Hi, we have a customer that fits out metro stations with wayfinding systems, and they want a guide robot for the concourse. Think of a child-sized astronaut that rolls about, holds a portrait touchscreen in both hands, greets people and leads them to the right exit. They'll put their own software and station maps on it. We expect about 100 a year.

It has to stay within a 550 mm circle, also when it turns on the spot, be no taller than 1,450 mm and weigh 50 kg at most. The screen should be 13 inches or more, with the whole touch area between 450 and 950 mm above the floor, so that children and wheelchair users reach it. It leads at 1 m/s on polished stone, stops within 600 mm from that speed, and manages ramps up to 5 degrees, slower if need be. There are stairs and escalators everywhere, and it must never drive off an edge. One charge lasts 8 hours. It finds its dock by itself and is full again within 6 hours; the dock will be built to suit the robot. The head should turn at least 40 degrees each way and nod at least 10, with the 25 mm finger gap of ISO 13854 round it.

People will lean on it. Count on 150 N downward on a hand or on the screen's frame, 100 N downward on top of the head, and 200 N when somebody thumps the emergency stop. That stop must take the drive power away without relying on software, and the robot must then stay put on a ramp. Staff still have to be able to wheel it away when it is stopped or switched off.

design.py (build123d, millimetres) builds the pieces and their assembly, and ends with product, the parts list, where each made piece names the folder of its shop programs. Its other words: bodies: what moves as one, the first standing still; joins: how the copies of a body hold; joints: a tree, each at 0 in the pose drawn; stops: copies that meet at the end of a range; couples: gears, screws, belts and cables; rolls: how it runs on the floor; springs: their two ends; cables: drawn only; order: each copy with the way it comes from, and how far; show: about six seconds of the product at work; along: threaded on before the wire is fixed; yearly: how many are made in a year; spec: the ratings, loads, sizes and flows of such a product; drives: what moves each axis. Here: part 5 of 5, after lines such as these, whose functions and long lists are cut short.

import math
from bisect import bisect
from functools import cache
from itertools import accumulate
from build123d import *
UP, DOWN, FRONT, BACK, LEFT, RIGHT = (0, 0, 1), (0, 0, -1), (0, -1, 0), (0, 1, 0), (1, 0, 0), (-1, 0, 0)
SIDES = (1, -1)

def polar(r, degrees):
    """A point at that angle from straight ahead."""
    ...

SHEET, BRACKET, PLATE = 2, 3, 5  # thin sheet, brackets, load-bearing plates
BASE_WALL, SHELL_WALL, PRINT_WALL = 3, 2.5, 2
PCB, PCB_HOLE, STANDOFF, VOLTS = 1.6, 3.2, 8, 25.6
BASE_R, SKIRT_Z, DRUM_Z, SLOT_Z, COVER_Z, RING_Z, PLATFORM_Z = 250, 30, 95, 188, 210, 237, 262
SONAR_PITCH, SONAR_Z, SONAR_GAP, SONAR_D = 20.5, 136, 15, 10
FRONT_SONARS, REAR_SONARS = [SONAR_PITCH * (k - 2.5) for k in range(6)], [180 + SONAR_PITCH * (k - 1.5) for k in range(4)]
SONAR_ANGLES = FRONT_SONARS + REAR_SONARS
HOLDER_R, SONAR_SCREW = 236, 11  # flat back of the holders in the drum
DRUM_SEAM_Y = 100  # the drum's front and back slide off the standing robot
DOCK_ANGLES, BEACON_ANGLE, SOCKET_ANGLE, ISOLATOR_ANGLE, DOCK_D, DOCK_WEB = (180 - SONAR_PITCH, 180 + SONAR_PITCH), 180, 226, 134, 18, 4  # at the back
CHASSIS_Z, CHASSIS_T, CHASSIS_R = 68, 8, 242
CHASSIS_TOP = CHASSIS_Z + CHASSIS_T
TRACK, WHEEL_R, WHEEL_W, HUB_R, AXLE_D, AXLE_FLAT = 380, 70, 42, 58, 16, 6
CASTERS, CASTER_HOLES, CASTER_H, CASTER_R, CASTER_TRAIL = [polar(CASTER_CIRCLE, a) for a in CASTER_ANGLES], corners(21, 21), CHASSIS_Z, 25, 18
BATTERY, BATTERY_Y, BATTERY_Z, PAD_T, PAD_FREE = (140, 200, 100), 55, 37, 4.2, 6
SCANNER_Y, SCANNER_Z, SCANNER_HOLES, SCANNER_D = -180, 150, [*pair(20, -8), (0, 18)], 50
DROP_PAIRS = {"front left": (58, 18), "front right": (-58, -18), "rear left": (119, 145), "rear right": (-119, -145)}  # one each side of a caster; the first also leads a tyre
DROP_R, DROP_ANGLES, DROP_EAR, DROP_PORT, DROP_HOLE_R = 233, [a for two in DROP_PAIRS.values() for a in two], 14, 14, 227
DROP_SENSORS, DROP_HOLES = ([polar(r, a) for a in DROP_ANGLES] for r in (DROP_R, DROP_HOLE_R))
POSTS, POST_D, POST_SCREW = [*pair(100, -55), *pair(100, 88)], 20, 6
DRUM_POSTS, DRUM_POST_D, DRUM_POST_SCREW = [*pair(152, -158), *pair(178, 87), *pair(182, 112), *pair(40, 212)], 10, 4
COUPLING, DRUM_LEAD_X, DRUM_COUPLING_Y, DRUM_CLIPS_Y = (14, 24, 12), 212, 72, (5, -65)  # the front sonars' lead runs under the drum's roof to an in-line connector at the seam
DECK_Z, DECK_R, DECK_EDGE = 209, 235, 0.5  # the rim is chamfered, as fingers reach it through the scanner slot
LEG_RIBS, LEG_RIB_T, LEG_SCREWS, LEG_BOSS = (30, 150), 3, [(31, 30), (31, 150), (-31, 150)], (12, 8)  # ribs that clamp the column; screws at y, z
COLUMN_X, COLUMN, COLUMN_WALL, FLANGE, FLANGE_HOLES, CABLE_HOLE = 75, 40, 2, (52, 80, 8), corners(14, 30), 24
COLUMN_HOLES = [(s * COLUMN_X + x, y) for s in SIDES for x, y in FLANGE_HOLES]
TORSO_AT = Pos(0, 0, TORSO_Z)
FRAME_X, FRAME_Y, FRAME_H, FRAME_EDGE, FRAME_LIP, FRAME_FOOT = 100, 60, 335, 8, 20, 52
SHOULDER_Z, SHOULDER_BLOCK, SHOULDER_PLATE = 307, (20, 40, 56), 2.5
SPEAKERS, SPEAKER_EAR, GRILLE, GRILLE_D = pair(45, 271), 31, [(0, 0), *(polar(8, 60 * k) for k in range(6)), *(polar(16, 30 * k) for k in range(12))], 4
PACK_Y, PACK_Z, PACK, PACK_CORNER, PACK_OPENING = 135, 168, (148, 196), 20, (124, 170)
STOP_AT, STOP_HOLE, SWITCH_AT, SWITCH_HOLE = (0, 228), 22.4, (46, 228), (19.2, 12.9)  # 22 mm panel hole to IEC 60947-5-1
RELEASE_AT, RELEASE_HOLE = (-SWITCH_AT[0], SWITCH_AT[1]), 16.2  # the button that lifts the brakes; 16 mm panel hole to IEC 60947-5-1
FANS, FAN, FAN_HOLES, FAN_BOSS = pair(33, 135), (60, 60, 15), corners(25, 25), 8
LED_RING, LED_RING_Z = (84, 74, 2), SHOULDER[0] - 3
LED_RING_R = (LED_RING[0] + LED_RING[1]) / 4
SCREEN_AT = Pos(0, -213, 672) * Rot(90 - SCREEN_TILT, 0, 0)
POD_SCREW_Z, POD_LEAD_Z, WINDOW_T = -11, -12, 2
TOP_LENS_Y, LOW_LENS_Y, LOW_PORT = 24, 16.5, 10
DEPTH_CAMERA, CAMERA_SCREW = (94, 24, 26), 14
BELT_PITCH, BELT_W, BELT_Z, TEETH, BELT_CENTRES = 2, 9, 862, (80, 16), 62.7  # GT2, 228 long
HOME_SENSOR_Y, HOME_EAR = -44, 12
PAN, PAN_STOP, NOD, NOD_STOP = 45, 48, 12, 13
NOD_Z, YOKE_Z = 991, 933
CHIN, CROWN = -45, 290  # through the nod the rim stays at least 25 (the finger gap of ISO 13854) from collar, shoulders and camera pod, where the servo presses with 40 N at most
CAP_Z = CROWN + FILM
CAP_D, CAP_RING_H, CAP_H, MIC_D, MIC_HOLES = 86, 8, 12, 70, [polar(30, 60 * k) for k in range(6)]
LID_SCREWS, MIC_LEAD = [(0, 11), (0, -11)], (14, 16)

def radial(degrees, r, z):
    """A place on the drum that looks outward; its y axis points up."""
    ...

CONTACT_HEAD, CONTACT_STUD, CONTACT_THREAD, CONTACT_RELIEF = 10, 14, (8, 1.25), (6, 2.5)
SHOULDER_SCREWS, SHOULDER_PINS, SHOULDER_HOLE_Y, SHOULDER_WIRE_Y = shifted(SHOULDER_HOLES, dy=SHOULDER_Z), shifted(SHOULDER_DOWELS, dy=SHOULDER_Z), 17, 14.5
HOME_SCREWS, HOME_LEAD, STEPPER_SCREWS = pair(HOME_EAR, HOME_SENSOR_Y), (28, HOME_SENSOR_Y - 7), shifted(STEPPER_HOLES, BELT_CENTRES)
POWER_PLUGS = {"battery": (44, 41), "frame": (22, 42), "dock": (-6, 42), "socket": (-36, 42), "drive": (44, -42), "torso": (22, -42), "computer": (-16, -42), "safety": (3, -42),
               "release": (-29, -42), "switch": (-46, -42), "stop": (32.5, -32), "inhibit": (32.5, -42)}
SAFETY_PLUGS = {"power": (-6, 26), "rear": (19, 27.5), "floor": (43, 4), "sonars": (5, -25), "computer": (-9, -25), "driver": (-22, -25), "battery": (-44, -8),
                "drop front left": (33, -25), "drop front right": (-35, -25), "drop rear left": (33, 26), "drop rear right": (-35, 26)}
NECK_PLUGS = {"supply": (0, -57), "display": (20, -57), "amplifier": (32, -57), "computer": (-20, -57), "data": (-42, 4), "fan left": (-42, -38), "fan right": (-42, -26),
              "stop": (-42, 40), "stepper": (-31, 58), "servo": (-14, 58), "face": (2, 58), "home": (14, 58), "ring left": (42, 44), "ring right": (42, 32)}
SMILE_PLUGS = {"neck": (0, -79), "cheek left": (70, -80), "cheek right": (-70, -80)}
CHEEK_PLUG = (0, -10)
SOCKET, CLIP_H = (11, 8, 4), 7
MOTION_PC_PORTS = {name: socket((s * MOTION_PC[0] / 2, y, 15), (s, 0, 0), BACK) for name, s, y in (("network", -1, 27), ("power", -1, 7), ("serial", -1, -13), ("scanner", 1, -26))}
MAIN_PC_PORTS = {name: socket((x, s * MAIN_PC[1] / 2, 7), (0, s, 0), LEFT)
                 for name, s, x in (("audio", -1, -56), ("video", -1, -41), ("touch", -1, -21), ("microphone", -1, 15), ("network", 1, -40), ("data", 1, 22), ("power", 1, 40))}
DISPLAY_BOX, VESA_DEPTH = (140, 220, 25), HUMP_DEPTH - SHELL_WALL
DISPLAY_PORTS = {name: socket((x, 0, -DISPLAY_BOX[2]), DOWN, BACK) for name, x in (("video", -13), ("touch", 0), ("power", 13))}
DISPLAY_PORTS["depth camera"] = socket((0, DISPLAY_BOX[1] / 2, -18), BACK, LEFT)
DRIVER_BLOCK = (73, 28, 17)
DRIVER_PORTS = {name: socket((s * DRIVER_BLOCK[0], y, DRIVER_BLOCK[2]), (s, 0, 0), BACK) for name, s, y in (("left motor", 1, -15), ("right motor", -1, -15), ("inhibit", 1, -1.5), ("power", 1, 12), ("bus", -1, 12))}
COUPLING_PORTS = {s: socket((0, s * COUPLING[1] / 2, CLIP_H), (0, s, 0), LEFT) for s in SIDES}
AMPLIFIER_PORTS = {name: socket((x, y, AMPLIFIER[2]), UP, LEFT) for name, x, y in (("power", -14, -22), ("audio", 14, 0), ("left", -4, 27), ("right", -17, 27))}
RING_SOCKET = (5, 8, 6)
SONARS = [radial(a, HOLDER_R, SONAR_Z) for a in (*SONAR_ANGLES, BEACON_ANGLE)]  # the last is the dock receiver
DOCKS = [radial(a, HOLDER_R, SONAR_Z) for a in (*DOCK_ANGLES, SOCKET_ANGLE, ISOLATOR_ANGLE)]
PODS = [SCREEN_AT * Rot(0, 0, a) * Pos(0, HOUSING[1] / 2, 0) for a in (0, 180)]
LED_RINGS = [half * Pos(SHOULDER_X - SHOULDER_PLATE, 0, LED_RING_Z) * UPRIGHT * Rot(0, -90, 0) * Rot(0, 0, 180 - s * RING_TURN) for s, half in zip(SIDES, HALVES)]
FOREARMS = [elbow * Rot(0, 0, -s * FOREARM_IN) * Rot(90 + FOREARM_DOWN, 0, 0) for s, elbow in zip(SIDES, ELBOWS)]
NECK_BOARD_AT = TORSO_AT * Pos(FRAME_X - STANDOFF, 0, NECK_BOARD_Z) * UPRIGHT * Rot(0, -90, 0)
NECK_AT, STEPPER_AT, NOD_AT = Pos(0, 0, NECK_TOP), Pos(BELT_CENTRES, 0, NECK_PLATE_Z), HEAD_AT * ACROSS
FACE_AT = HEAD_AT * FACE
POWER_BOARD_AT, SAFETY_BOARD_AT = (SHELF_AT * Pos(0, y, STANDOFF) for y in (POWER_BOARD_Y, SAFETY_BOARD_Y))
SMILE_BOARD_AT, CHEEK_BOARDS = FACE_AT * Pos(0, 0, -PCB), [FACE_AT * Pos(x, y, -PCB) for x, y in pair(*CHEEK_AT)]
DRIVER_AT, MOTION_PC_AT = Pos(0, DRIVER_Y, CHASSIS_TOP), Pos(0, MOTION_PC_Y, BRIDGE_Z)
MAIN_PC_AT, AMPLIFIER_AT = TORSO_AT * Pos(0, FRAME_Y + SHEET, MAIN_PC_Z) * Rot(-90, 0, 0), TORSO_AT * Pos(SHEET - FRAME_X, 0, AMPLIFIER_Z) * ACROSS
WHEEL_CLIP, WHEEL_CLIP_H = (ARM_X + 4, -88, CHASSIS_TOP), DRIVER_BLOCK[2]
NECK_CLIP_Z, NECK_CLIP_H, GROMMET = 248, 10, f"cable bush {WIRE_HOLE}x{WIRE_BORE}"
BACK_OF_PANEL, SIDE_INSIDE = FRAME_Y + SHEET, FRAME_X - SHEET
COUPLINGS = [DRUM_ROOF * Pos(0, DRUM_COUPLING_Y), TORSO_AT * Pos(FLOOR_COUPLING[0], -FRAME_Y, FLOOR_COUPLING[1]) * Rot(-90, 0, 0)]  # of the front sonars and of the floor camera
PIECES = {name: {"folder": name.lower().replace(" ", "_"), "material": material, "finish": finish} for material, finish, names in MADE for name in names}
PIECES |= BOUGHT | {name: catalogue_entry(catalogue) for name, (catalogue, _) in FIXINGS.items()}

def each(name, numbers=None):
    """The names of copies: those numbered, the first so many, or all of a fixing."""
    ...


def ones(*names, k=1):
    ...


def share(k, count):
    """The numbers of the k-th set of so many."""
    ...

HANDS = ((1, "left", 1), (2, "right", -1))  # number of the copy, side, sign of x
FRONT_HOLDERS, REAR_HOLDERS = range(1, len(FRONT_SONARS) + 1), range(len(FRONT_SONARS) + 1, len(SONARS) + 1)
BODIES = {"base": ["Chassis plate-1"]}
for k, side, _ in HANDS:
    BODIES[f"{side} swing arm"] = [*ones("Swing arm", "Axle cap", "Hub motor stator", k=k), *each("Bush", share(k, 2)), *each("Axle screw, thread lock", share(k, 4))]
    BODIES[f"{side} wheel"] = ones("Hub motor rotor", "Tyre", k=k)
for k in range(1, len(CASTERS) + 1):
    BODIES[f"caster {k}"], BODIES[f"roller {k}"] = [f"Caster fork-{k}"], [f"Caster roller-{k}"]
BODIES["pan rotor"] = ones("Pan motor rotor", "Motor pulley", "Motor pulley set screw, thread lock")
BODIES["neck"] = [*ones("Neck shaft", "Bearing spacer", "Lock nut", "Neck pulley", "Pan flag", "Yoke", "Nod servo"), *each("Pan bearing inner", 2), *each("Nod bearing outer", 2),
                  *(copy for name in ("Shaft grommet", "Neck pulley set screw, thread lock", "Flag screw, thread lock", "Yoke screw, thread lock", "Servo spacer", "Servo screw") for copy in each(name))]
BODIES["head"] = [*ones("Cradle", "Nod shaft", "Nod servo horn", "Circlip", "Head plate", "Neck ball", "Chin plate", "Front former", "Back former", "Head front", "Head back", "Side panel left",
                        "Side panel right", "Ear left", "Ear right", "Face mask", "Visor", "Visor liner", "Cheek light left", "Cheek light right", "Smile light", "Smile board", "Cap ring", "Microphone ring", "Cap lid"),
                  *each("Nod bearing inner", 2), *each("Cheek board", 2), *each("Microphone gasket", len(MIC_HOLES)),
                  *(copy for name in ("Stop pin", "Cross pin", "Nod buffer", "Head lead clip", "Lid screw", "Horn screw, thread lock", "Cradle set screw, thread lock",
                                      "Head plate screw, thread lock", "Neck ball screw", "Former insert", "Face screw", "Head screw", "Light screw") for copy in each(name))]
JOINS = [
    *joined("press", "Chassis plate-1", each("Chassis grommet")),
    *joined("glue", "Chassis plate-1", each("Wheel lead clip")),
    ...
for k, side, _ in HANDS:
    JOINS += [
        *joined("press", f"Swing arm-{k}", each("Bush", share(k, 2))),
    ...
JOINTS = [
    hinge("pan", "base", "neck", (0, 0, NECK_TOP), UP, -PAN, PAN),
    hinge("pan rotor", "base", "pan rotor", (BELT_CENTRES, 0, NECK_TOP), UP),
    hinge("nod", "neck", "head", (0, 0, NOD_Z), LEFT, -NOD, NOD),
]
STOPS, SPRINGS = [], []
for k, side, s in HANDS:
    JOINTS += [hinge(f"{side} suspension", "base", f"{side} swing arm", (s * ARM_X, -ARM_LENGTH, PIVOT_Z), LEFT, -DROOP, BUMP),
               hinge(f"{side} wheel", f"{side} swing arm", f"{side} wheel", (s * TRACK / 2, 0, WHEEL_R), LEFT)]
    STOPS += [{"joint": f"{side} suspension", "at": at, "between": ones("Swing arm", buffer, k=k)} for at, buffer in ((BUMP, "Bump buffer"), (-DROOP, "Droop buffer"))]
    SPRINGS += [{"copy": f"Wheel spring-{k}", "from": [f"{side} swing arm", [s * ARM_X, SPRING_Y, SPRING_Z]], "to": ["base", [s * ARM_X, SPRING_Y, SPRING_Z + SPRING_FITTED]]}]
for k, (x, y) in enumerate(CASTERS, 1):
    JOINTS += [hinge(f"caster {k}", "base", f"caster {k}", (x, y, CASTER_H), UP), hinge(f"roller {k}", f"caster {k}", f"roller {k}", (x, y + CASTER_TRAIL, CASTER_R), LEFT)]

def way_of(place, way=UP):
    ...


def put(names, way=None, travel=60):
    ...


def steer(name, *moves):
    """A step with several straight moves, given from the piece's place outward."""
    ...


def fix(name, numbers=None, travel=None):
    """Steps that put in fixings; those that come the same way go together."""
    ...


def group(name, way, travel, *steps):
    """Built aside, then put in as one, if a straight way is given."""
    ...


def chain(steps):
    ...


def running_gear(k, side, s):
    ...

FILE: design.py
def drum_sensors(numbers):
    names = [*each("Sonar", len(SONAR_ANGLES)), "Dock receiver-1"]
    return chain(group(f"sensor {k}", way_of(SONARS[k - 1], DOWN), 30, put(f"Sonar holder-{k}"), put(names[k - 1], way_of(SONARS[k - 1], DOWN), 30), fix("Sonar screw", share(k, 2))) for k in numbers)


def leg(k, side, s):
    return chain([
        steer(f"Leg inner {side}-1", (-s * 30, 0, 0), (0, 200, 0)),
        group(f"{side} boot", None, 0, put(f"Leg outer {side}-1"), put(f"Instep-{k}", FRONT)), steer(f"@{side} boot", (0, -4, 0), (s * 100, 0, 0)), fix("Leg screw", share(k, len(LEG_SCREWS)), 80),
    ])


def side_frame(k, side, s):
    """The neck board is screwed on before the second side plate stands in the driver's way."""
    before = [fix("Neck board standoff")] if s > 0 else [fix("Amplifier nut"), put("Amplifier-1", LEFT), fix("Amplifier screw")]
    after = [put("Neck board-1", RIGHT), fix("Neck board screw")] if s > 0 else []
    return chain([group(f"{side} frame", UP, 60, put(f"Side plate-{k}"), fix("Frame nut", share(k, 8)), fix("Shoulder nut", share(k, 2)), fix("Shoulder grommet", [k]), *before),
                  fix("Hip screw", share(k, 4), 60), fix("Hip grommet", [k]), *after])


def arm(k, side, s):
    along, out, inward = way_of(FOREARMS[k - 1]), (s, 0, 0), (-s, 0, 0)
    return chain([
        group(f"{side} arm", out, 120, put(f"Elbow {side}-1"), put(f"Arm band-{k}", UP), put(f"Arm support-{k}", UP, 100), fix("Elbow screw", [k], 50),
              group(f"{side} block", BACK, 60, put(f"Shoulder block-{k}"), fix("Shoulder dowel", share(k, 2)), fix("Support dowel", share(k, 2))), fix("Support screw", share(k, 2)),
              group(f"{side} shoulder", inward, 60, put(f"Shoulder cap-{k}"), put(f"LED ring-{k}", inward)), put(f"Elbow ring-{k}", along),
              group(f"{side} forearm", along, 60, put(f"Forearm {side}-1"), put(f"Forearm pad-{k}", way_of(FOREARMS[k - 1], out))), put(f"Cuff-{k}", along),
              group(f"{side} hand", along, 220, put(f"Hand {side}-1"), fix("Wrist insert", [k]), fix("Forearm rod", [k], 20)), fix("Forearm washer", [k], 30), fix("Forearm nut", [k], 30)),
        fix("Shoulder screw", share(k, 2)), put(f"Upper arm front {side}-1", FRONT, 55), put(f"Upper arm back {side}-1", BACK, 120), fix("Upper arm screw", share(k, 2), 70),
    ])


def pod(k, name, camera_name, screws):
    return chain([group(f"{name.lower()} pod", way_of(PODS[k - 1], BACK), 60, put(f"{name} pod-1"), put(f"{camera_name}-1", way_of(SCREEN_AT)), fix(screws), put(f"{name} window-1", way_of(SCREEN_AT))),
                  fix("Pod screw", share(k, 2))])


FACE_OUT, SCREEN_IN = way_of(FACE_AT), way_of(SCREEN_AT, DOWN)

ORDER = chain([
    # Chassis
    put("Chassis plate-1"), fix("Chassis grommet"), put(each("Drop sensor", len(DROP_SENSORS)), DOWN), fix("Drop sensor screw"),
    *(put(ones("Caster plate", "Caster fork", "Caster roller", k=k), DOWN) for k in range(1, len(CASTERS) + 1)), fix("Caster screw, thread lock"),
    *(running_gear(*hand) for hand in HANDS),
    group("battery", DOWN, 120, put("Battery tray-1"), put("Battery-1", UP)), fix("Tray screw"),
    group("boards", UP, 100, put("Board shelf-1"), fix("Board standoff"), put("Battery pad-1", DOWN, 90), put(ones("Power board", "Safety board"), UP), fix("Board screw")), fix("Shelf screw"),
    put("Motor driver-1", UP, 100), fix("Driver screw, thread lock"),
    group("navigation", UP, 100, put("Scanner bridge-1"), put("Motion computer-1", UP), fix("Motion computer screw"), group("scanner", UP, 60, put("Laser scanner-1"), fix("Scanner spacer")), fix("Scanner screw")),
    fix("Bridge screw"),
    put(each("Deck post", len(POSTS)), UP, 150), fix("Post foot screw"), put(each("Drum post", len(DRUM_POSTS)), UP, 150), fix("Drum post screw"),
    # Shells of the base
    fix("Skirt spacer"), put("Skirt-1", DOWN, 110), fix("Skirt screw"),
    group("front of the drum", FRONT, 360, put("Drum front-1"), drum_sensors(FRONT_HOLDERS), fix("Drum lead clip"), put("Lead coupling-1", DOWN)),
    group("back of the drum", BACK, 150, put("Drum back-1"), drum_sensors(REAR_HOLDERS), *(put(f"Contact holder-{k}", way_of(place, DOWN), 30) for k, place in enumerate(DOCKS, 1)),
          *(put(name, way_of(place), 35) for name, place in zip(("Dock contact-1", "Dock contact-2", "Charge socket-1", "Battery switch-1"), DOCKS)),
          fix("Contact washer", travel=15), fix("Contact nut", travel=15), fix("Socket nut", travel=15)),
    fix("Drum washer"), fix("Drum screw"),
    group("deck", UP, 60, put("Upper deck-1"), put("Slot liner-1", DOWN),
          *(group(f"{side} column", UP, 60, put(f"Column-{k}"), put(f"Column flange-{2 * k - 1}", DOWN), put(f"Column flange-{2 * k}", UP)) for k, side, _ in HANDS),
          fix("Column foot screw"), fix("Deck grommet"), fix("Cover spacer"), fix("Sole spacer")),
    fix("Deck screw"),
    group("cover", UP, 320, put("Base cover-1"), put(each("Base tab", 2), UP), put("Base ring-1", UP), put("Platform seal-1", UP)), fix("Cover screw"),
    put("Platform-1", UP, 300), put(each("Sole", 2), UP, 270), fix("Sole screw", travel=50), put(each("Sole ring", 2), UP, 230),
    *(leg(*hand) for hand in HANDS),
    # Torso frame
    put("Hip plate-1", UP), *(side_frame(*hand) for hand in HANDS),
    group("front panel", FRONT, 60, put("Front panel-1"), fix("Chest nut"), fix("Speaker nut"), fix("Speaker grommet"), fix("Neck lead clip"), put("Lead coupling-2", BACK),
          put(each("Loudspeaker", 2), FRONT), fix("Speaker screw")),
    fix("Front panel screw"),
    # Pan stage
    group("pan stage", UP, 80, put("Neck plate-1"),
          group("pan bearings", DOWN, 60, put("Neck housing-1"), put(ones("Pan bearing outer", "Pan bearing inner"), UP), put("Bearing spacer-1", DOWN),
                put(ones("Pan bearing outer", "Pan bearing inner", k=2), DOWN)), fix("Housing screw"),
          put("Home sensor-1", UP), fix("Home sensor screw"), fix("Pan stop"), fix("Pan buffer"), fix("Pan stop screw"), fix("Neck grommet"),
          group("neck shaft", UP, 90, put("Neck shaft-1"), group("neck pulley", DOWN, 80, put("Neck pulley-1"), put("Pan flag-1", UP), fix("Flag screw, thread lock")), fix("Neck pulley set screw, thread lock", travel=20)),
          put("Lock nut-1", DOWN, 20), fix("Shaft grommet"), put(ones("Pan motor", "Pan motor rotor"), DOWN), fix("Stepper screw, thread lock"), put("Motor pulley-1", UP), fix("Motor pulley set screw, thread lock"),
          [{"put": ["Pan belt-1"], "in_place": "wound"}],  # a closed belt, slipped over both pulleys before the motor is drawn out along its slots
          put("Collar-1", UP, 100), fix("Collar screw")),
    fix("Neck plate screw"),
    # Chest, screen and back
    group("chest", FRONT, 200, put("Chest shell-1"), put(ones("Lower rib tape", "Upper rib tape", k=2), BACK, 120), put(ones("Lower rib", "Upper rib", k=2), BACK, 120),
          put("Shoulder light left-2", RIGHT), put("Shoulder light right-2", LEFT)),
    fix("Chest screw", travel=60),
    group("screen", FRONT, 60, put("Screen bezel-1"), pod(1, "Top", "Depth camera", "Camera screw"), pod(2, "Low", "Floor camera", "Floor camera screw"), put("Display-1", SCREEN_IN),
          put("Screen back-1", SCREEN_IN), fix("Bezel screw"), group("carrier", SCREEN_IN, 60, put("Screen carrier-1"), fix("Carrier nut")), fix("Display screw"),
          *(group(f"bracket {k}", way, 30, put(f"Screen bracket-{k}"), put(each("Bracket stud", share(k, 2)), FRONT, 20)) for k, way in enumerate((UP, DOWN), 1)), fix("Carrier screw"),
          put("Bracket shroud-1", BACK, 150), fix("Shroud screw")),
    fix("Bracket washer", travel=20), fix("Bracket nut", travel=20),  # through the open back, where the floor camera's lead is plugged too
    group("back panel", BACK, 60, put("Back panel-1"), fix("Back nut"), put("Main computer-1", BACK), fix("Main computer screw")), fix("Back panel screw"),
    group("back", BACK, 150, put("Back shell-1"), put(ones("Lower rib tape", "Upper rib tape"), FRONT, 120), put(ones("Lower rib", "Upper rib"), FRONT, 120), put("Shoulder light left-1", LEFT), put("Shoulder light right-1", RIGHT),
          group("backpack", BACK, 60, put("Backpack-1"), put(each("Fan", 2), FRONT), fix("Fan screw"), put(ones("Stop button", "Power switch", "Release button"), BACK),
                fix("Stop button nut", travel=50), fix("Release button nut", travel=50))),
    fix("Back screw", travel=60),
    *(arm(*hand) for hand in HANDS),
    # Nod stage and head
    group("neck cover", UP, 100, put("Neck ball-1"), put("Chin plate-1", UP)),
    group("nod stage", UP, 100, put("Yoke-1"),
          put(ones("Nod bearing outer", "Nod bearing inner"), LEFT, 15), put(ones("Nod bearing outer", "Nod bearing inner", k=2), RIGHT, 15),
          group("cradle", UP, 45, put("Cradle-1"), fix("Stop pin"), fix("Nod buffer")),
          group("nod drive", LEFT, 90, put(ones("Nod servo", "Nod servo horn")), put("Nod shaft-1", RIGHT), fix("Horn screw, thread lock"), put(each("Servo spacer"), RIGHT)),
          fix("Servo screw"), put("Circlip-1", way_of(NOD_AT, RIGHT), 20), fix("Cross pin"), fix("Cradle set screw, thread lock", travel=20)),
    fix("Yoke screw, thread lock", travel=80),
    put("Head plate-1", FRONT, 20), fix("Head plate screw, thread lock"), fix("Neck ball screw"), fix("Head lead clip"),
    group("face", FRONT, 200, put("Head front-1"), group("front former", BACK, 40, put("Front former-1"), fix("Former insert")),
          group("lights", FACE_OUT, 60, put("Face mask-1"), put(ones("Cheek light left", "Cheek light right", "Smile light"), FACE_OUT),
                put([*each("Cheek board", 2), "Smile board-1"], way_of(FACE_AT, DOWN)), fix("Light screw"), put("Visor liner-1", FACE_OUT, 80), put("Visor-1", FACE_OUT, 80)),
          *(put(f"{name} {side}-1", (s, 0, 0)) for name in ("Side panel", "Ear") for _, side, s in HANDS)),
    fix("Face screw"),
    group("back of the head", BACK, 200, put("Head back-1"), put("Back former-1", FRONT, 40)), fix("Head screw", travel=180),
    group("cap", UP, 30, put("Cap ring-1"), put("Microphone ring-1", UP), put(each("Microphone gasket", len(MIC_HOLES)), UP), put("Cap lid-1", UP), fix("Lid screw")),
])

# ---------------------------------------------------------------- Cables

BEND = 3.2  # radius, in diameters
RED_WIRE, BLACK_WIRE, GREY_WIRE, BLUE_WIRE, EARTH_WIRE = "#c01818 plastic", "black rubber", "#808488 plastic", "#2858b0 plastic", "#58a028 plastic"


def on(body, *points, frame=Pos()):
    return [(body, (frame * Pos(point)).position) for point in points]


def base(*points):
    return on("base", *points)


def torso(*points):
    return on("base", *points, frame=TORSO_AT)


def port(unit_at, ports, name, out, aside=0):
    """The floor of a unit's socket, and a point in front of it."""
    return on("base", (aside, 0, -SOCKET[2]), (aside, 0, out), frame=unit_at * ports[name])


def plug(board_at, at, out, aside=0, body="base"):
    """A plug's pads, and a point over them, or under them on the back."""
    return on(body, (at[0] + aside, at[1], PCB * (out > 0)), (at[0] + aside, at[1], out), frame=board_at)


def power(name, out, aside=0):
    return plug(POWER_BOARD_AT, POWER_PLUGS[name], out, aside)


def safety(name, out):
    return plug(SAFETY_BOARD_AT, SAFETY_PLUGS[name], out)


def neck(name, out):
    return plug(NECK_BOARD_AT, NECK_PLUGS[name], out)


def motion_pc(name, out):
    return port(MOTION_PC_AT, MOTION_PC_PORTS, name, out)


def main_pc(name, out):
    return port(MAIN_PC_AT, MAIN_PC_PORTS, name, out)


def display(name, out):
    return port(SCREEN_AT, DISPLAY_PORTS, name, out)


def amplifier(name, out):
    return port(AMPLIFIER_AT, AMPLIFIER_PORTS, name, out)


def sonar(k):
    return on("base", (0, 8, -8), (0, 8, -25), frame=SONARS[k])


def sonar_side(angle, s):
    return on("base", (s * 7, LINK_Z, -4), (s * 17, LINK_Z, -4), frame=radial(angle, HOLDER_R, SONAR_Z))


def sensor_link(a, b):
    """From one sensor to the next along the drum's wall, outside the posts, so that it comes off with the drum."""
    return cable(3.5, GREY_WIRE, sonar_side(a, 1), base((*polar(HOLDER_R - 3, (a + b) / 2), SONAR_Z + LINK_Z)), sonar_side(b, -1))


def drop_sensor(angle, aside):
    """Up through the chassis; the leads turn off under the drum's rim."""
    return on("base", *((aside, -DROP_HOLE_R - 1, z) for z in (CHASSIS_Z, DROP_LEAD_Z)), frame=Rot(0, 0, angle))

def drop_link(a, b):
    """Puts the second drop sensor of a corner in series with the first."""
    aside = math.copysign(2.5, b - a)
    return cable(3.5, GREY_WIRE, drop_sensor(a, aside), base(*((*polar(DROP_R, a + (b - a) * u), DROP_LEAD_Z) for u in (0.35, 0.65))), drop_sensor(b, -aside))


def coupling(k, s, out):
    return port(COUPLINGS[k], COUPLING_PORTS, s, out)


def holder(k, depth):
    """The terminal of what sits in a holder in the drum's back, and a point in front of it."""
    return on("base", (0, 0, DOCK_WEB - depth), (0, 0, -36), frame=DOCKS[k])


def bight(start, end, top):
    """A service loop behind the battery: down at one place, and up at the next. With these the drum's back slides off by 200 before a lead is taut."""
    return base((*start, top), (*start, BIGHT_Z), (*end, BIGHT_Z))


def ring_lead(s):
    """From an LED ring's socket down to the shoulder's grommet, and through it."""
    socket_at = (LED_RINGS[SIDES.index(s)] * Pos(0, RING_SOCKET[0] / 2 - LED_RING_R, LED_RING[2] + RING_SOCKET[2] / 2)).position
    return base(socket_at) + torso(*((x, -SHOULDER_WIRE_Y, SHOULDER_Z) for x in (socket_at.X, s * 88)))


def neck_clip(dy, dz, start, end):
    """Through the clip under the pan shaft, which keeps the twist from the plugs."""
    return torso(*((x, NECK_CLIP_H - FRAME_Y + dy, NECK_CLIP_Z + dz) for x in (start, end)))


def service_loop(x, y, top, low, width):
    """A bight that hangs in the frame, so that the back shell can be held off while its leads are plugged."""
    return torso((x, y - width, top), (x, y - width, low), (x, y, low))


def column(s, x, y, low, high):
    """Up a leg, from a height over the floor to one in the torso."""
    return base((s * COLUMN_X + x, y, low)) + torso((s * COLUMN_X + x, y, high))


def shaft(x, y, low, high):
    """Up the pan shaft, in whose bore the lead twists."""
    return torso((x, y, low)) + on("neck", (x, y, high))


def cable(d, finish, start, way, end):
    """Runs straight from corner to corner and bends round each. The two ends are given from their terminals outward."""
    corners_passed = [*start, *way, *end[::-1]]
    ways = [(b - a).normalized() for (_, a), (_, b) in zip(corners_passed, corners_passed[1:])]
    through = [(*corners_passed[0], ways[0])]
    for (body, corner), before, after in zip(corners_passed[1:], ways, ways[1:]):
        reach = BEND * d * math.tan(math.radians(before.get_angle(after)) / 2)
        through += [(body, corner - before * reach, before), (body, corner + after * reach, after)]
    through.append((*corners_passed[-1], ways[-1]))
    return {"d": d, "finish": finish, "through": [[body, [round(v, 2) for v in point], [round(v, 3) for v in heading]] for body, point, heading in through]}


BATTERY_BACK, WHEEL_LEAD_X, CLIP_Y = BATTERY_Y + BATTERY[1] / 2, 160, BRACKET / 2 + CLIP_H
FLOOR_LEAD_Z, LINK_Z, DROP_LEAD_Z, BIGHT_Z = -(DISPLAY_BOX[2] + VESA_DEPTH) / 2, 12, CHASSIS_TOP + 12, CHASSIS_TOP + 6
DRUM_LEAD_Z = SLOT_Z - BASE_WALL - CLIP_H
CABLES = [
    # Base: charging, computer, scanner, sensors
    cable(2.4, RED_WIRE, power("dock", 28, 2), bight((4, 166), (24, 188), 178) + base((24, 188, 170), (68, 187, 170)), holder(0, CONTACT_STUD)),
    cable(2.4, BLACK_WIRE, power("dock", 28, -2), bight((-8, 166), (-24, 188), 178) + base((-24, 188, 170), (-68, 187, 170)), holder(1, CONTACT_STUD)),
    cable(3.5, BLACK_WIRE, power("socket", 24), bight((-36, 168), (-100, 168), 174) + base((-144, 139, BIGHT_Z)), holder(2, 13)),
    cable(3.2, GREY_WIRE, base((60, BATTERY_BACK, 100), (60, 168, 100)), base((92, 164, 100), (92, 164, 150)) + bight((116, 150), (144, 139), 150), holder(3, 13)),
    cable(3.5, GREY_WIRE, safety("battery", 22), base((-82, 20, 160), (-82, 180, 115)), base((-50, BATTERY_BACK, 115), (-50, 180, 115))),
    cable(2.4, EARTH_WIRE, power("frame", 24), base((COLUMN_HOLES[1][0], 70, 180)), base((*COLUMN_HOLES[1], DECK_Z - 6), (*COLUMN_HOLES[1], 192))),
    cable(4, GREY_WIRE, power("safety", 24), [], safety("power", 24)),
    cable(3.5, BLACK_WIRE, power("computer", 36), base((-30, -40, 186), (-84, -92, 168)), motion_pc("power", 19)),
    cable(3.5, GREY_WIRE, safety("computer", 22), base((-40, -80, 172), (-84, -112, 162)), motion_pc("serial", 19)),
    cable(3.5, GREY_WIRE, safety("driver", 26), base((-70, -58, 176), (-102, -88, 150)), port(DRIVER_AT, DRIVER_PORTS, "bus", 29)),
    cable(4, BLACK_WIRE, base((30, SCANNER_Y - 10, 165), (88, SCANNER_Y - 10, 165)), [], motion_pc("scanner", 23)),
    cable(4, RED_WIRE, power("inhibit", 15), base((56, 30, 163), (60, -101.5, 163), (102, -101.5, 163)), port(DRIVER_AT, DRIVER_PORTS, "inhibit", 29)),
    cable(4, GREY_WIRE, safety("sonars", 24), base((122, -24, 173), (128, DRUM_SEAM_Y, DRUM_LEAD_Z)), coupling(0, 1, DRUM_SEAM_Y - DRUM_COUPLING_Y - COUPLING[1] / 2)),
    cable(4, GREY_WIRE, coupling(0, -1, 146), base((204, -116, SONAR_Z + LINK_Z)), sonar_side(FRONT_SONARS[-1], 1)),
    cable(3.5, GREY_WIRE, safety("rear", 24), base((76, 44, 171)) + bight((82, 180), (120, 160), 174) + base((120, 160, 110)), sonar(len(FRONT_SONARS))),
    *(sensor_link(a, b) for row in (FRONT_SONARS, sorted([*REAR_SONARS, BEACON_ANGLE])) for a, b in zip(row, row[1:])),
    *(drop_link(*two) for two in DROP_PAIRS.values()),
    # Up the legs: power and floor camera on the left; network, stop button, power switch and brake release on the right
    cable(6, BLACK_WIRE, power("torso", 36), column(1, 0, 0, 186, 50) + torso((56, 0, 90)), neck("supply", 36)),
    cable(3.2, GREY_WIRE, safety("floor", 21), column(1, 0, -6.5, 170, 30), coupling(1, 1, 30)),
    cable(3.2, GREY_WIRE, coupling(1, -1, 35), on("base", (6.5, -8, -120), (6.5, -8, FLOOR_LEAD_Z), (0, -122, FLOOR_LEAD_Z), frame=SCREEN_AT),
          on("base", (0, 4, POD_LEAD_Z), (0, -30, POD_LEAD_Z), frame=PODS[1])),
    cable(5, BLUE_WIRE, motion_pc("network", 19), base((-84, -72, 160)) + column(-1, 0, -6, 180, 30) + torso((-40, 20, 70)), main_pc("network", 32)),
    *(cable(1.8, BLUE_WIRE, power("release", 24, aside), column(-1, aside - 6, -3, 173, 150) + service_loop(aside - 70, 46, 150, 60, 26) + torso((aside - 70, 46 - aside, 200)),
            torso((RELEASE_AT[0], PACK_Y - 28, RELEASE_AT[1] + aside), (RELEASE_AT[0], 46 - aside, RELEASE_AT[1] + aside))) for aside in (1.5, -1.5)),
    cable(4, RED_WIRE, power("stop", 30), base((-10, 66, 179)) + column(-1, 5, 4, 180, 90) + torso((-42, -8, 120), (-42, -8, 196)) + service_loop(-42, 52, 196, 110, 26),
          torso((-4, PACK_Y - 34, STOP_AT[1]), (-4, 48, STOP_AT[1]))),
    cable(4.5, BLACK_WIRE, power("switch", 36), column(-1, -5, 4, 186, 70) + torso((-50, -30, 100), (SWITCH_AT[0], -30, 105)) + service_loop(SWITCH_AT[0], 50, 120, 25, 42),
          torso((SWITCH_AT[0], PACK_Y - 17, SWITCH_AT[1]), (SWITCH_AT[0], 50, SWITCH_AT[1]))),
    # Torso
    cable(4, RED_WIRE, neck("stop", 76), service_loop(12, 44, 235, 135, 28), torso((4, PACK_Y - 34, STOP_AT[1]), (4, 44, STOP_AT[1]))),
    cable(4.5, BLACK_WIRE, neck("computer", 32), torso((40, 22, 70)), main_pc("power", 32)),
    cable(3.5, GREY_WIRE, neck("data", 26), torso((40, 14, 190), (22, 30, 150), (22, 30, 76)), main_pc("data", 26)),
    cable(4.5, BLACK_WIRE, neck("display", 45), [], display("power", 135)),
    cable(6, BLACK_WIRE, main_pc("video", 44), torso((-41, 10, 248), (-13, 5, 150)), display("video", 160)),
    cable(4, BLACK_WIRE, main_pc("touch", 36), torso((-21, 20, 240), (0, 15, 150)), display("touch", 170)),
    cable(4, BLACK_WIRE, neck("amplifier", 32), torso((30, -34, 170)), amplifier("power", 30)),
    cable(3.5, BLACK_WIRE, main_pc("audio", 28), torso((-56, 14, 232)), amplifier("audio", 20)),
    cable(4, BLACK_WIRE, neck("stepper", 36), [], torso((BELT_CENTRES, 21, 295), (BELT_CENTRES, 42, 295))),
    cable(3.5, GREY_WIRE, neck("home", 30), torso((*HOME_LEAD, 300)), base((8, HOME_SENSOR_Y - 2, 867), (*HOME_LEAD, 867))),
    cable(3.2, BLACK_WIRE, neck("ring left", 20), torso((66, 0, 190), (66, -36, 190), (88, -36, 280)), ring_lead(1)),
    cable(3.2, BLACK_WIRE, neck("ring right", 30), torso((20, -24, 222), (-50, -44, 160), (-76, -46, 160), (-76, -46, 255)), ring_lead(-1)),
    # Through the neck, with slack over the nod axis
    cable(3.5, BLACK_WIRE, neck("servo", 40), neck_clip(-1.2, 2, 32, -28) + shaft(3.5, 2, 266, 961) + on("neck", (10, 45, 961)), on("neck", (61, 20, 961), (61, 45, 961))),
    cable(4, GREY_WIRE, neck("face", 24), neck_clip(2.2, 0, 28, -24) + shaft(0, -4, 260, 958)
          + on("neck", (0, -45, 958)) + on("head", (0, -36, 1036), (0, -CLIP_Y, 1061), (0, -CLIP_Y, 1102), (0, -50, 1102)), plug(SMILE_BOARD_AT, SMILE_PLUGS["neck"], -50, body="head")),
    cable(3.5, BLACK_WIRE, main_pc("microphone", 44), neck_clip(-1.2, -2, 24, -28) + shaft(-3.5, 2, 254, 961)
          + on("neck", (-8, 45, 961)) + on("head", (-4, 36, 1036), (0, CLIP_Y, 1061), (0, CLIP_Y, 1091), (0, 45, 1146), (*MIC_LEAD, 1206)),
          on("head", (*MIC_LEAD, NOD_Z + CAP_Z + PRINT_WALL))),
]
for aside, finish in ((3.6, RED_WIRE), (-3.6, BLACK_WIRE)):  # 2.5 mm2
    x = POWER_PLUGS["battery"][0] + aside
    CABLES += [cable(3.6, finish, base((x, BATTERY_BACK, 115), (x, 175, 115)), base((x, 175, 180)), power("battery", 30, aside)),
               cable(3.6, finish, power("drive", 30, 0.7 * aside), base((76 + aside, -62, 180), (102, -88 + aside * 0.7, 150)), port(DRIVER_AT, DRIVER_PORTS, "power", 29, 0.7 * aside))]
for k, side, s in HANDS:
    (fan_x, fan_z), (speaker_x, speaker_z) = FANS[k - 1], SPEAKERS[k - 1]
    CABLES += [
        cable(6, BLACK_WIRE, on(f"{side} swing arm", (s * WHEEL_LEAD_X, 0, WHEEL_R + AXLE_D / 2), (s * WHEEL_LEAD_X, 0, 128)),
              base((s * WHEEL_LEAD_X, -42, 120), (s * WHEEL_CLIP[0], -72, CHASSIS_TOP + WHEEL_CLIP_H)), port(DRIVER_AT, DRIVER_PORTS, f"{side} motor", WHEEL_CLIP[0] - DRIVER_BLOCK[0])),
        cable(3.5, GREY_WIRE, safety(f"drop front {side}", 19), base((s * 118, -34, 167), (s * 165, -112, DROP_LEAD_Z)), drop_sensor(DROP_PAIRS[f"front {side}"][0], s * 2.5)),
        cable(3.5, GREY_WIRE, safety(f"drop rear {side}", 19), base((s * 122, 66, 167), (s * 162, DRUM_SEAM_Y, DROP_LEAD_Z)), drop_sensor(DROP_PAIRS[f"rear {side}"][0], -s * 2.5)),
        cable(3.2, BLACK_WIRE, neck(f"fan {side}", 28 + 10 * s), service_loop(fan_x + 26 * s, 40, 176 + 6 * s, 90, 24) + torso((fan_x, 52, 218)), torso((fan_x, 117, fan_z + FAN[1] / 2), (fan_x, 117, 218))),
        cable(3.5, BLACK_WIRE, amplifier(side, 22 + 4 * s), [], torso((speaker_x, -BACK_OF_PANEL, speaker_z), (speaker_x, -32, speaker_z))),
        cable(4, GREY_WIRE, plug(SMILE_BOARD_AT, SMILE_PLUGS[f"cheek {side}"], -20, body="head"), [], plug(CHEEK_BOARDS[k - 1], CHEEK_PLUG, -20, body="head")),
    ]
CABLES += [cable(3.5, BLACK_WIRE, display("depth camera", 14), on("base", (16, -36, POD_LEAD_Z), frame=PODS[0]), on("base", (0, TOP_LENS_Y - DEPTH_CAMERA[1] / 2, POD_LEAD_Z), (0, -14, POD_LEAD_Z), frame=PODS[0]))]

product = {
    "name": "Reception guide robot with touchscreen",
    "yearly": 100,
    "pieces": PIECES,
    "bodies": BODIES,
    "joins": JOINS,
    "joints": JOINTS,
    "stops": STOPS,
    "springs": SPRINGS,
    "couples": [{"follows": "pan rotor", "drive": "pan", "between": ["Motor pulley-1", "Neck pulley-1"], "belt": "Pan belt-1"}],
    "rolls": {"along": list(FRONT), "wheels": [*([f"{side} wheel", f"Tyre-{k}"] for k, side, _ in HANDS), *([f"roller {k}", f"Caster roller-{k}"] for k in range(1, len(CASTERS) + 1))]},
    "drives": [
        *({"joint": f"{side} wheel", "by": ones("Hub motor stator", "Hub motor rotor", k=k), "rated": 3, "peak": 6, "speed": 816, "brake": True} for k, side, _ in HANDS),
        {"joint": "pan", "by": ones("Pan motor", "Pan motor rotor"), "rated": 1.5, "peak": 2, "speed": 60},
        {"joint": "nod", "by": ones("Nod servo", "Nod servo horn"), "rated": 3, "peak": 6, "speed": 40},
    ],
    # Rails                                                   Loads, and the lead that reaches each
    # Battery 25.6 V, 15 A fuse on the power board            the battery switch isolates the pack at its protection board, which reports charge and temperature on CAN
    # Charge 29.2 V, 8 A, 10 A fuse                           from dock contacts or socket, each through a 16 A diode on a pour (3 W); the socket takes 5 A; both are sensed, and a cord in the socket bars the wheels; the way to the pack closes at 28 V and stays closed until the charger is gone, so that a 24 V pack in the socket feeds the brakes alone
    # Wheel rail 25.6 V, 10 A peak, through two relays        precharged through a third and read back; motor driver (2 x 2.5 mm2), which feeds both hub motors, lifts their brakes and reads their encoders
    # Switched 25.6 V, 6 A, through the power switch          both stop channels, down the right leg; neck board, up the left leg (2 x 1 mm2)
    # Stop channels A and B, through two stop contacts        each feeds one relay's coil and one safe-torque-off input of the driver (inhibit lead): the wheels are dead and braked in 20 ms
    # Release 25.6 V, 0.8 A, ahead of the power switch        both brakes, through the release button and the driver's release input, so that a stopped or switched-off robot is wheeled by hand;
    #                                                         the robot shuts down with 10 % of its charge left for this; once its pack is empty or isolated, a carried 24 V pack feeds this rail from the charge socket; the robot's pack and the socket each reach the rail through a diode of their own on the power board, so that the carried pack can't run into the empty one
    # Base 12 V, 3 A, on the power board                      motion computer, which feeds the laser scanner
    # Base 5 V, 3 A, on the power board                       safety board: floor camera, ten sonars and dock receiver on RS-485, eight drop sensors, both stop channels, three relays, CAN
    # Neck rail 25.6 V, 2 A, through the third stop contact   pan stepper on an A4988; nod servo on RS-485, through the pan shaft
    # Torso 12 V, 3 A, on the neck board                      main computer (microphones on USB), fans, home switch, shoulder rings, smile and cheek boards
    # Screen 12 V, 3 A, on the neck board                     display (depth camera on its USB hub); amplifier, which drives the loudspeakers
    # Edges: a stop takes 0.1 s to react, and brakes at 1.4 m/s2. The floor camera sees the floor from 490 to over 1,500 ahead of the casters, and wider than the base. Braking starts 1,000 before an edge, as wet stone may halve the grip.
    # The safety board allows                                        Stop   Least lead of a drop sensor over any wheel, at any slant
    #   1 m/s while the camera reports floor (0.5 m/s on a ramp)     460
    #   0.2 m/s forward without that report, as for 490 after a turn  34    51
    #   0.1 m/s backward, with the wheels' push held to 40 N          14    30
    #   0.05 m/s for 100 after a change of way, as the casters swing   6    10
    # Starts are ramped at 0.5 m/s2. A wheel that stalls against the 40 N ends a reverse. To go up a ramp behind it, the robot turns on the spot and climbs forward.
    "cables": CABLES,
    "order": ORDER,
    "show": [
        {"light": True, "seconds": 0.4},
        {"move": {"roll": 300, "pan": 30}, "seconds": 1.6},
        {"move": {"pan": -PAN}, "seconds": 1.4},
        {"move": {"pan": 0, "nod": NOD}, "seconds": 0.8},
        {"move": {"nod": -8}, "seconds": 0.6},
        {"move": {"nod": 0, "roll": 0}, "seconds": 2},
    ],
    "spec": {"grams": 37000, "volts": VOLTS, "watts": 55, "run_hours": 8, "size": [2 * BASE_R, 2 * BASE_R, NOD_Z + CROWN + CAP_H],
             "loads": [{"on": "Hand left-1", "newtons": 150, "way": list(DOWN)}, {"on": "Screen bezel-1", "newtons": 150, "way": list(DOWN)}, {"on": "Cap lid-1", "newtons": 100, "way": list(DOWN)},
                       {"on": "Stop button-1", "newtons": 200, "way": list(FRONT)}]},
}
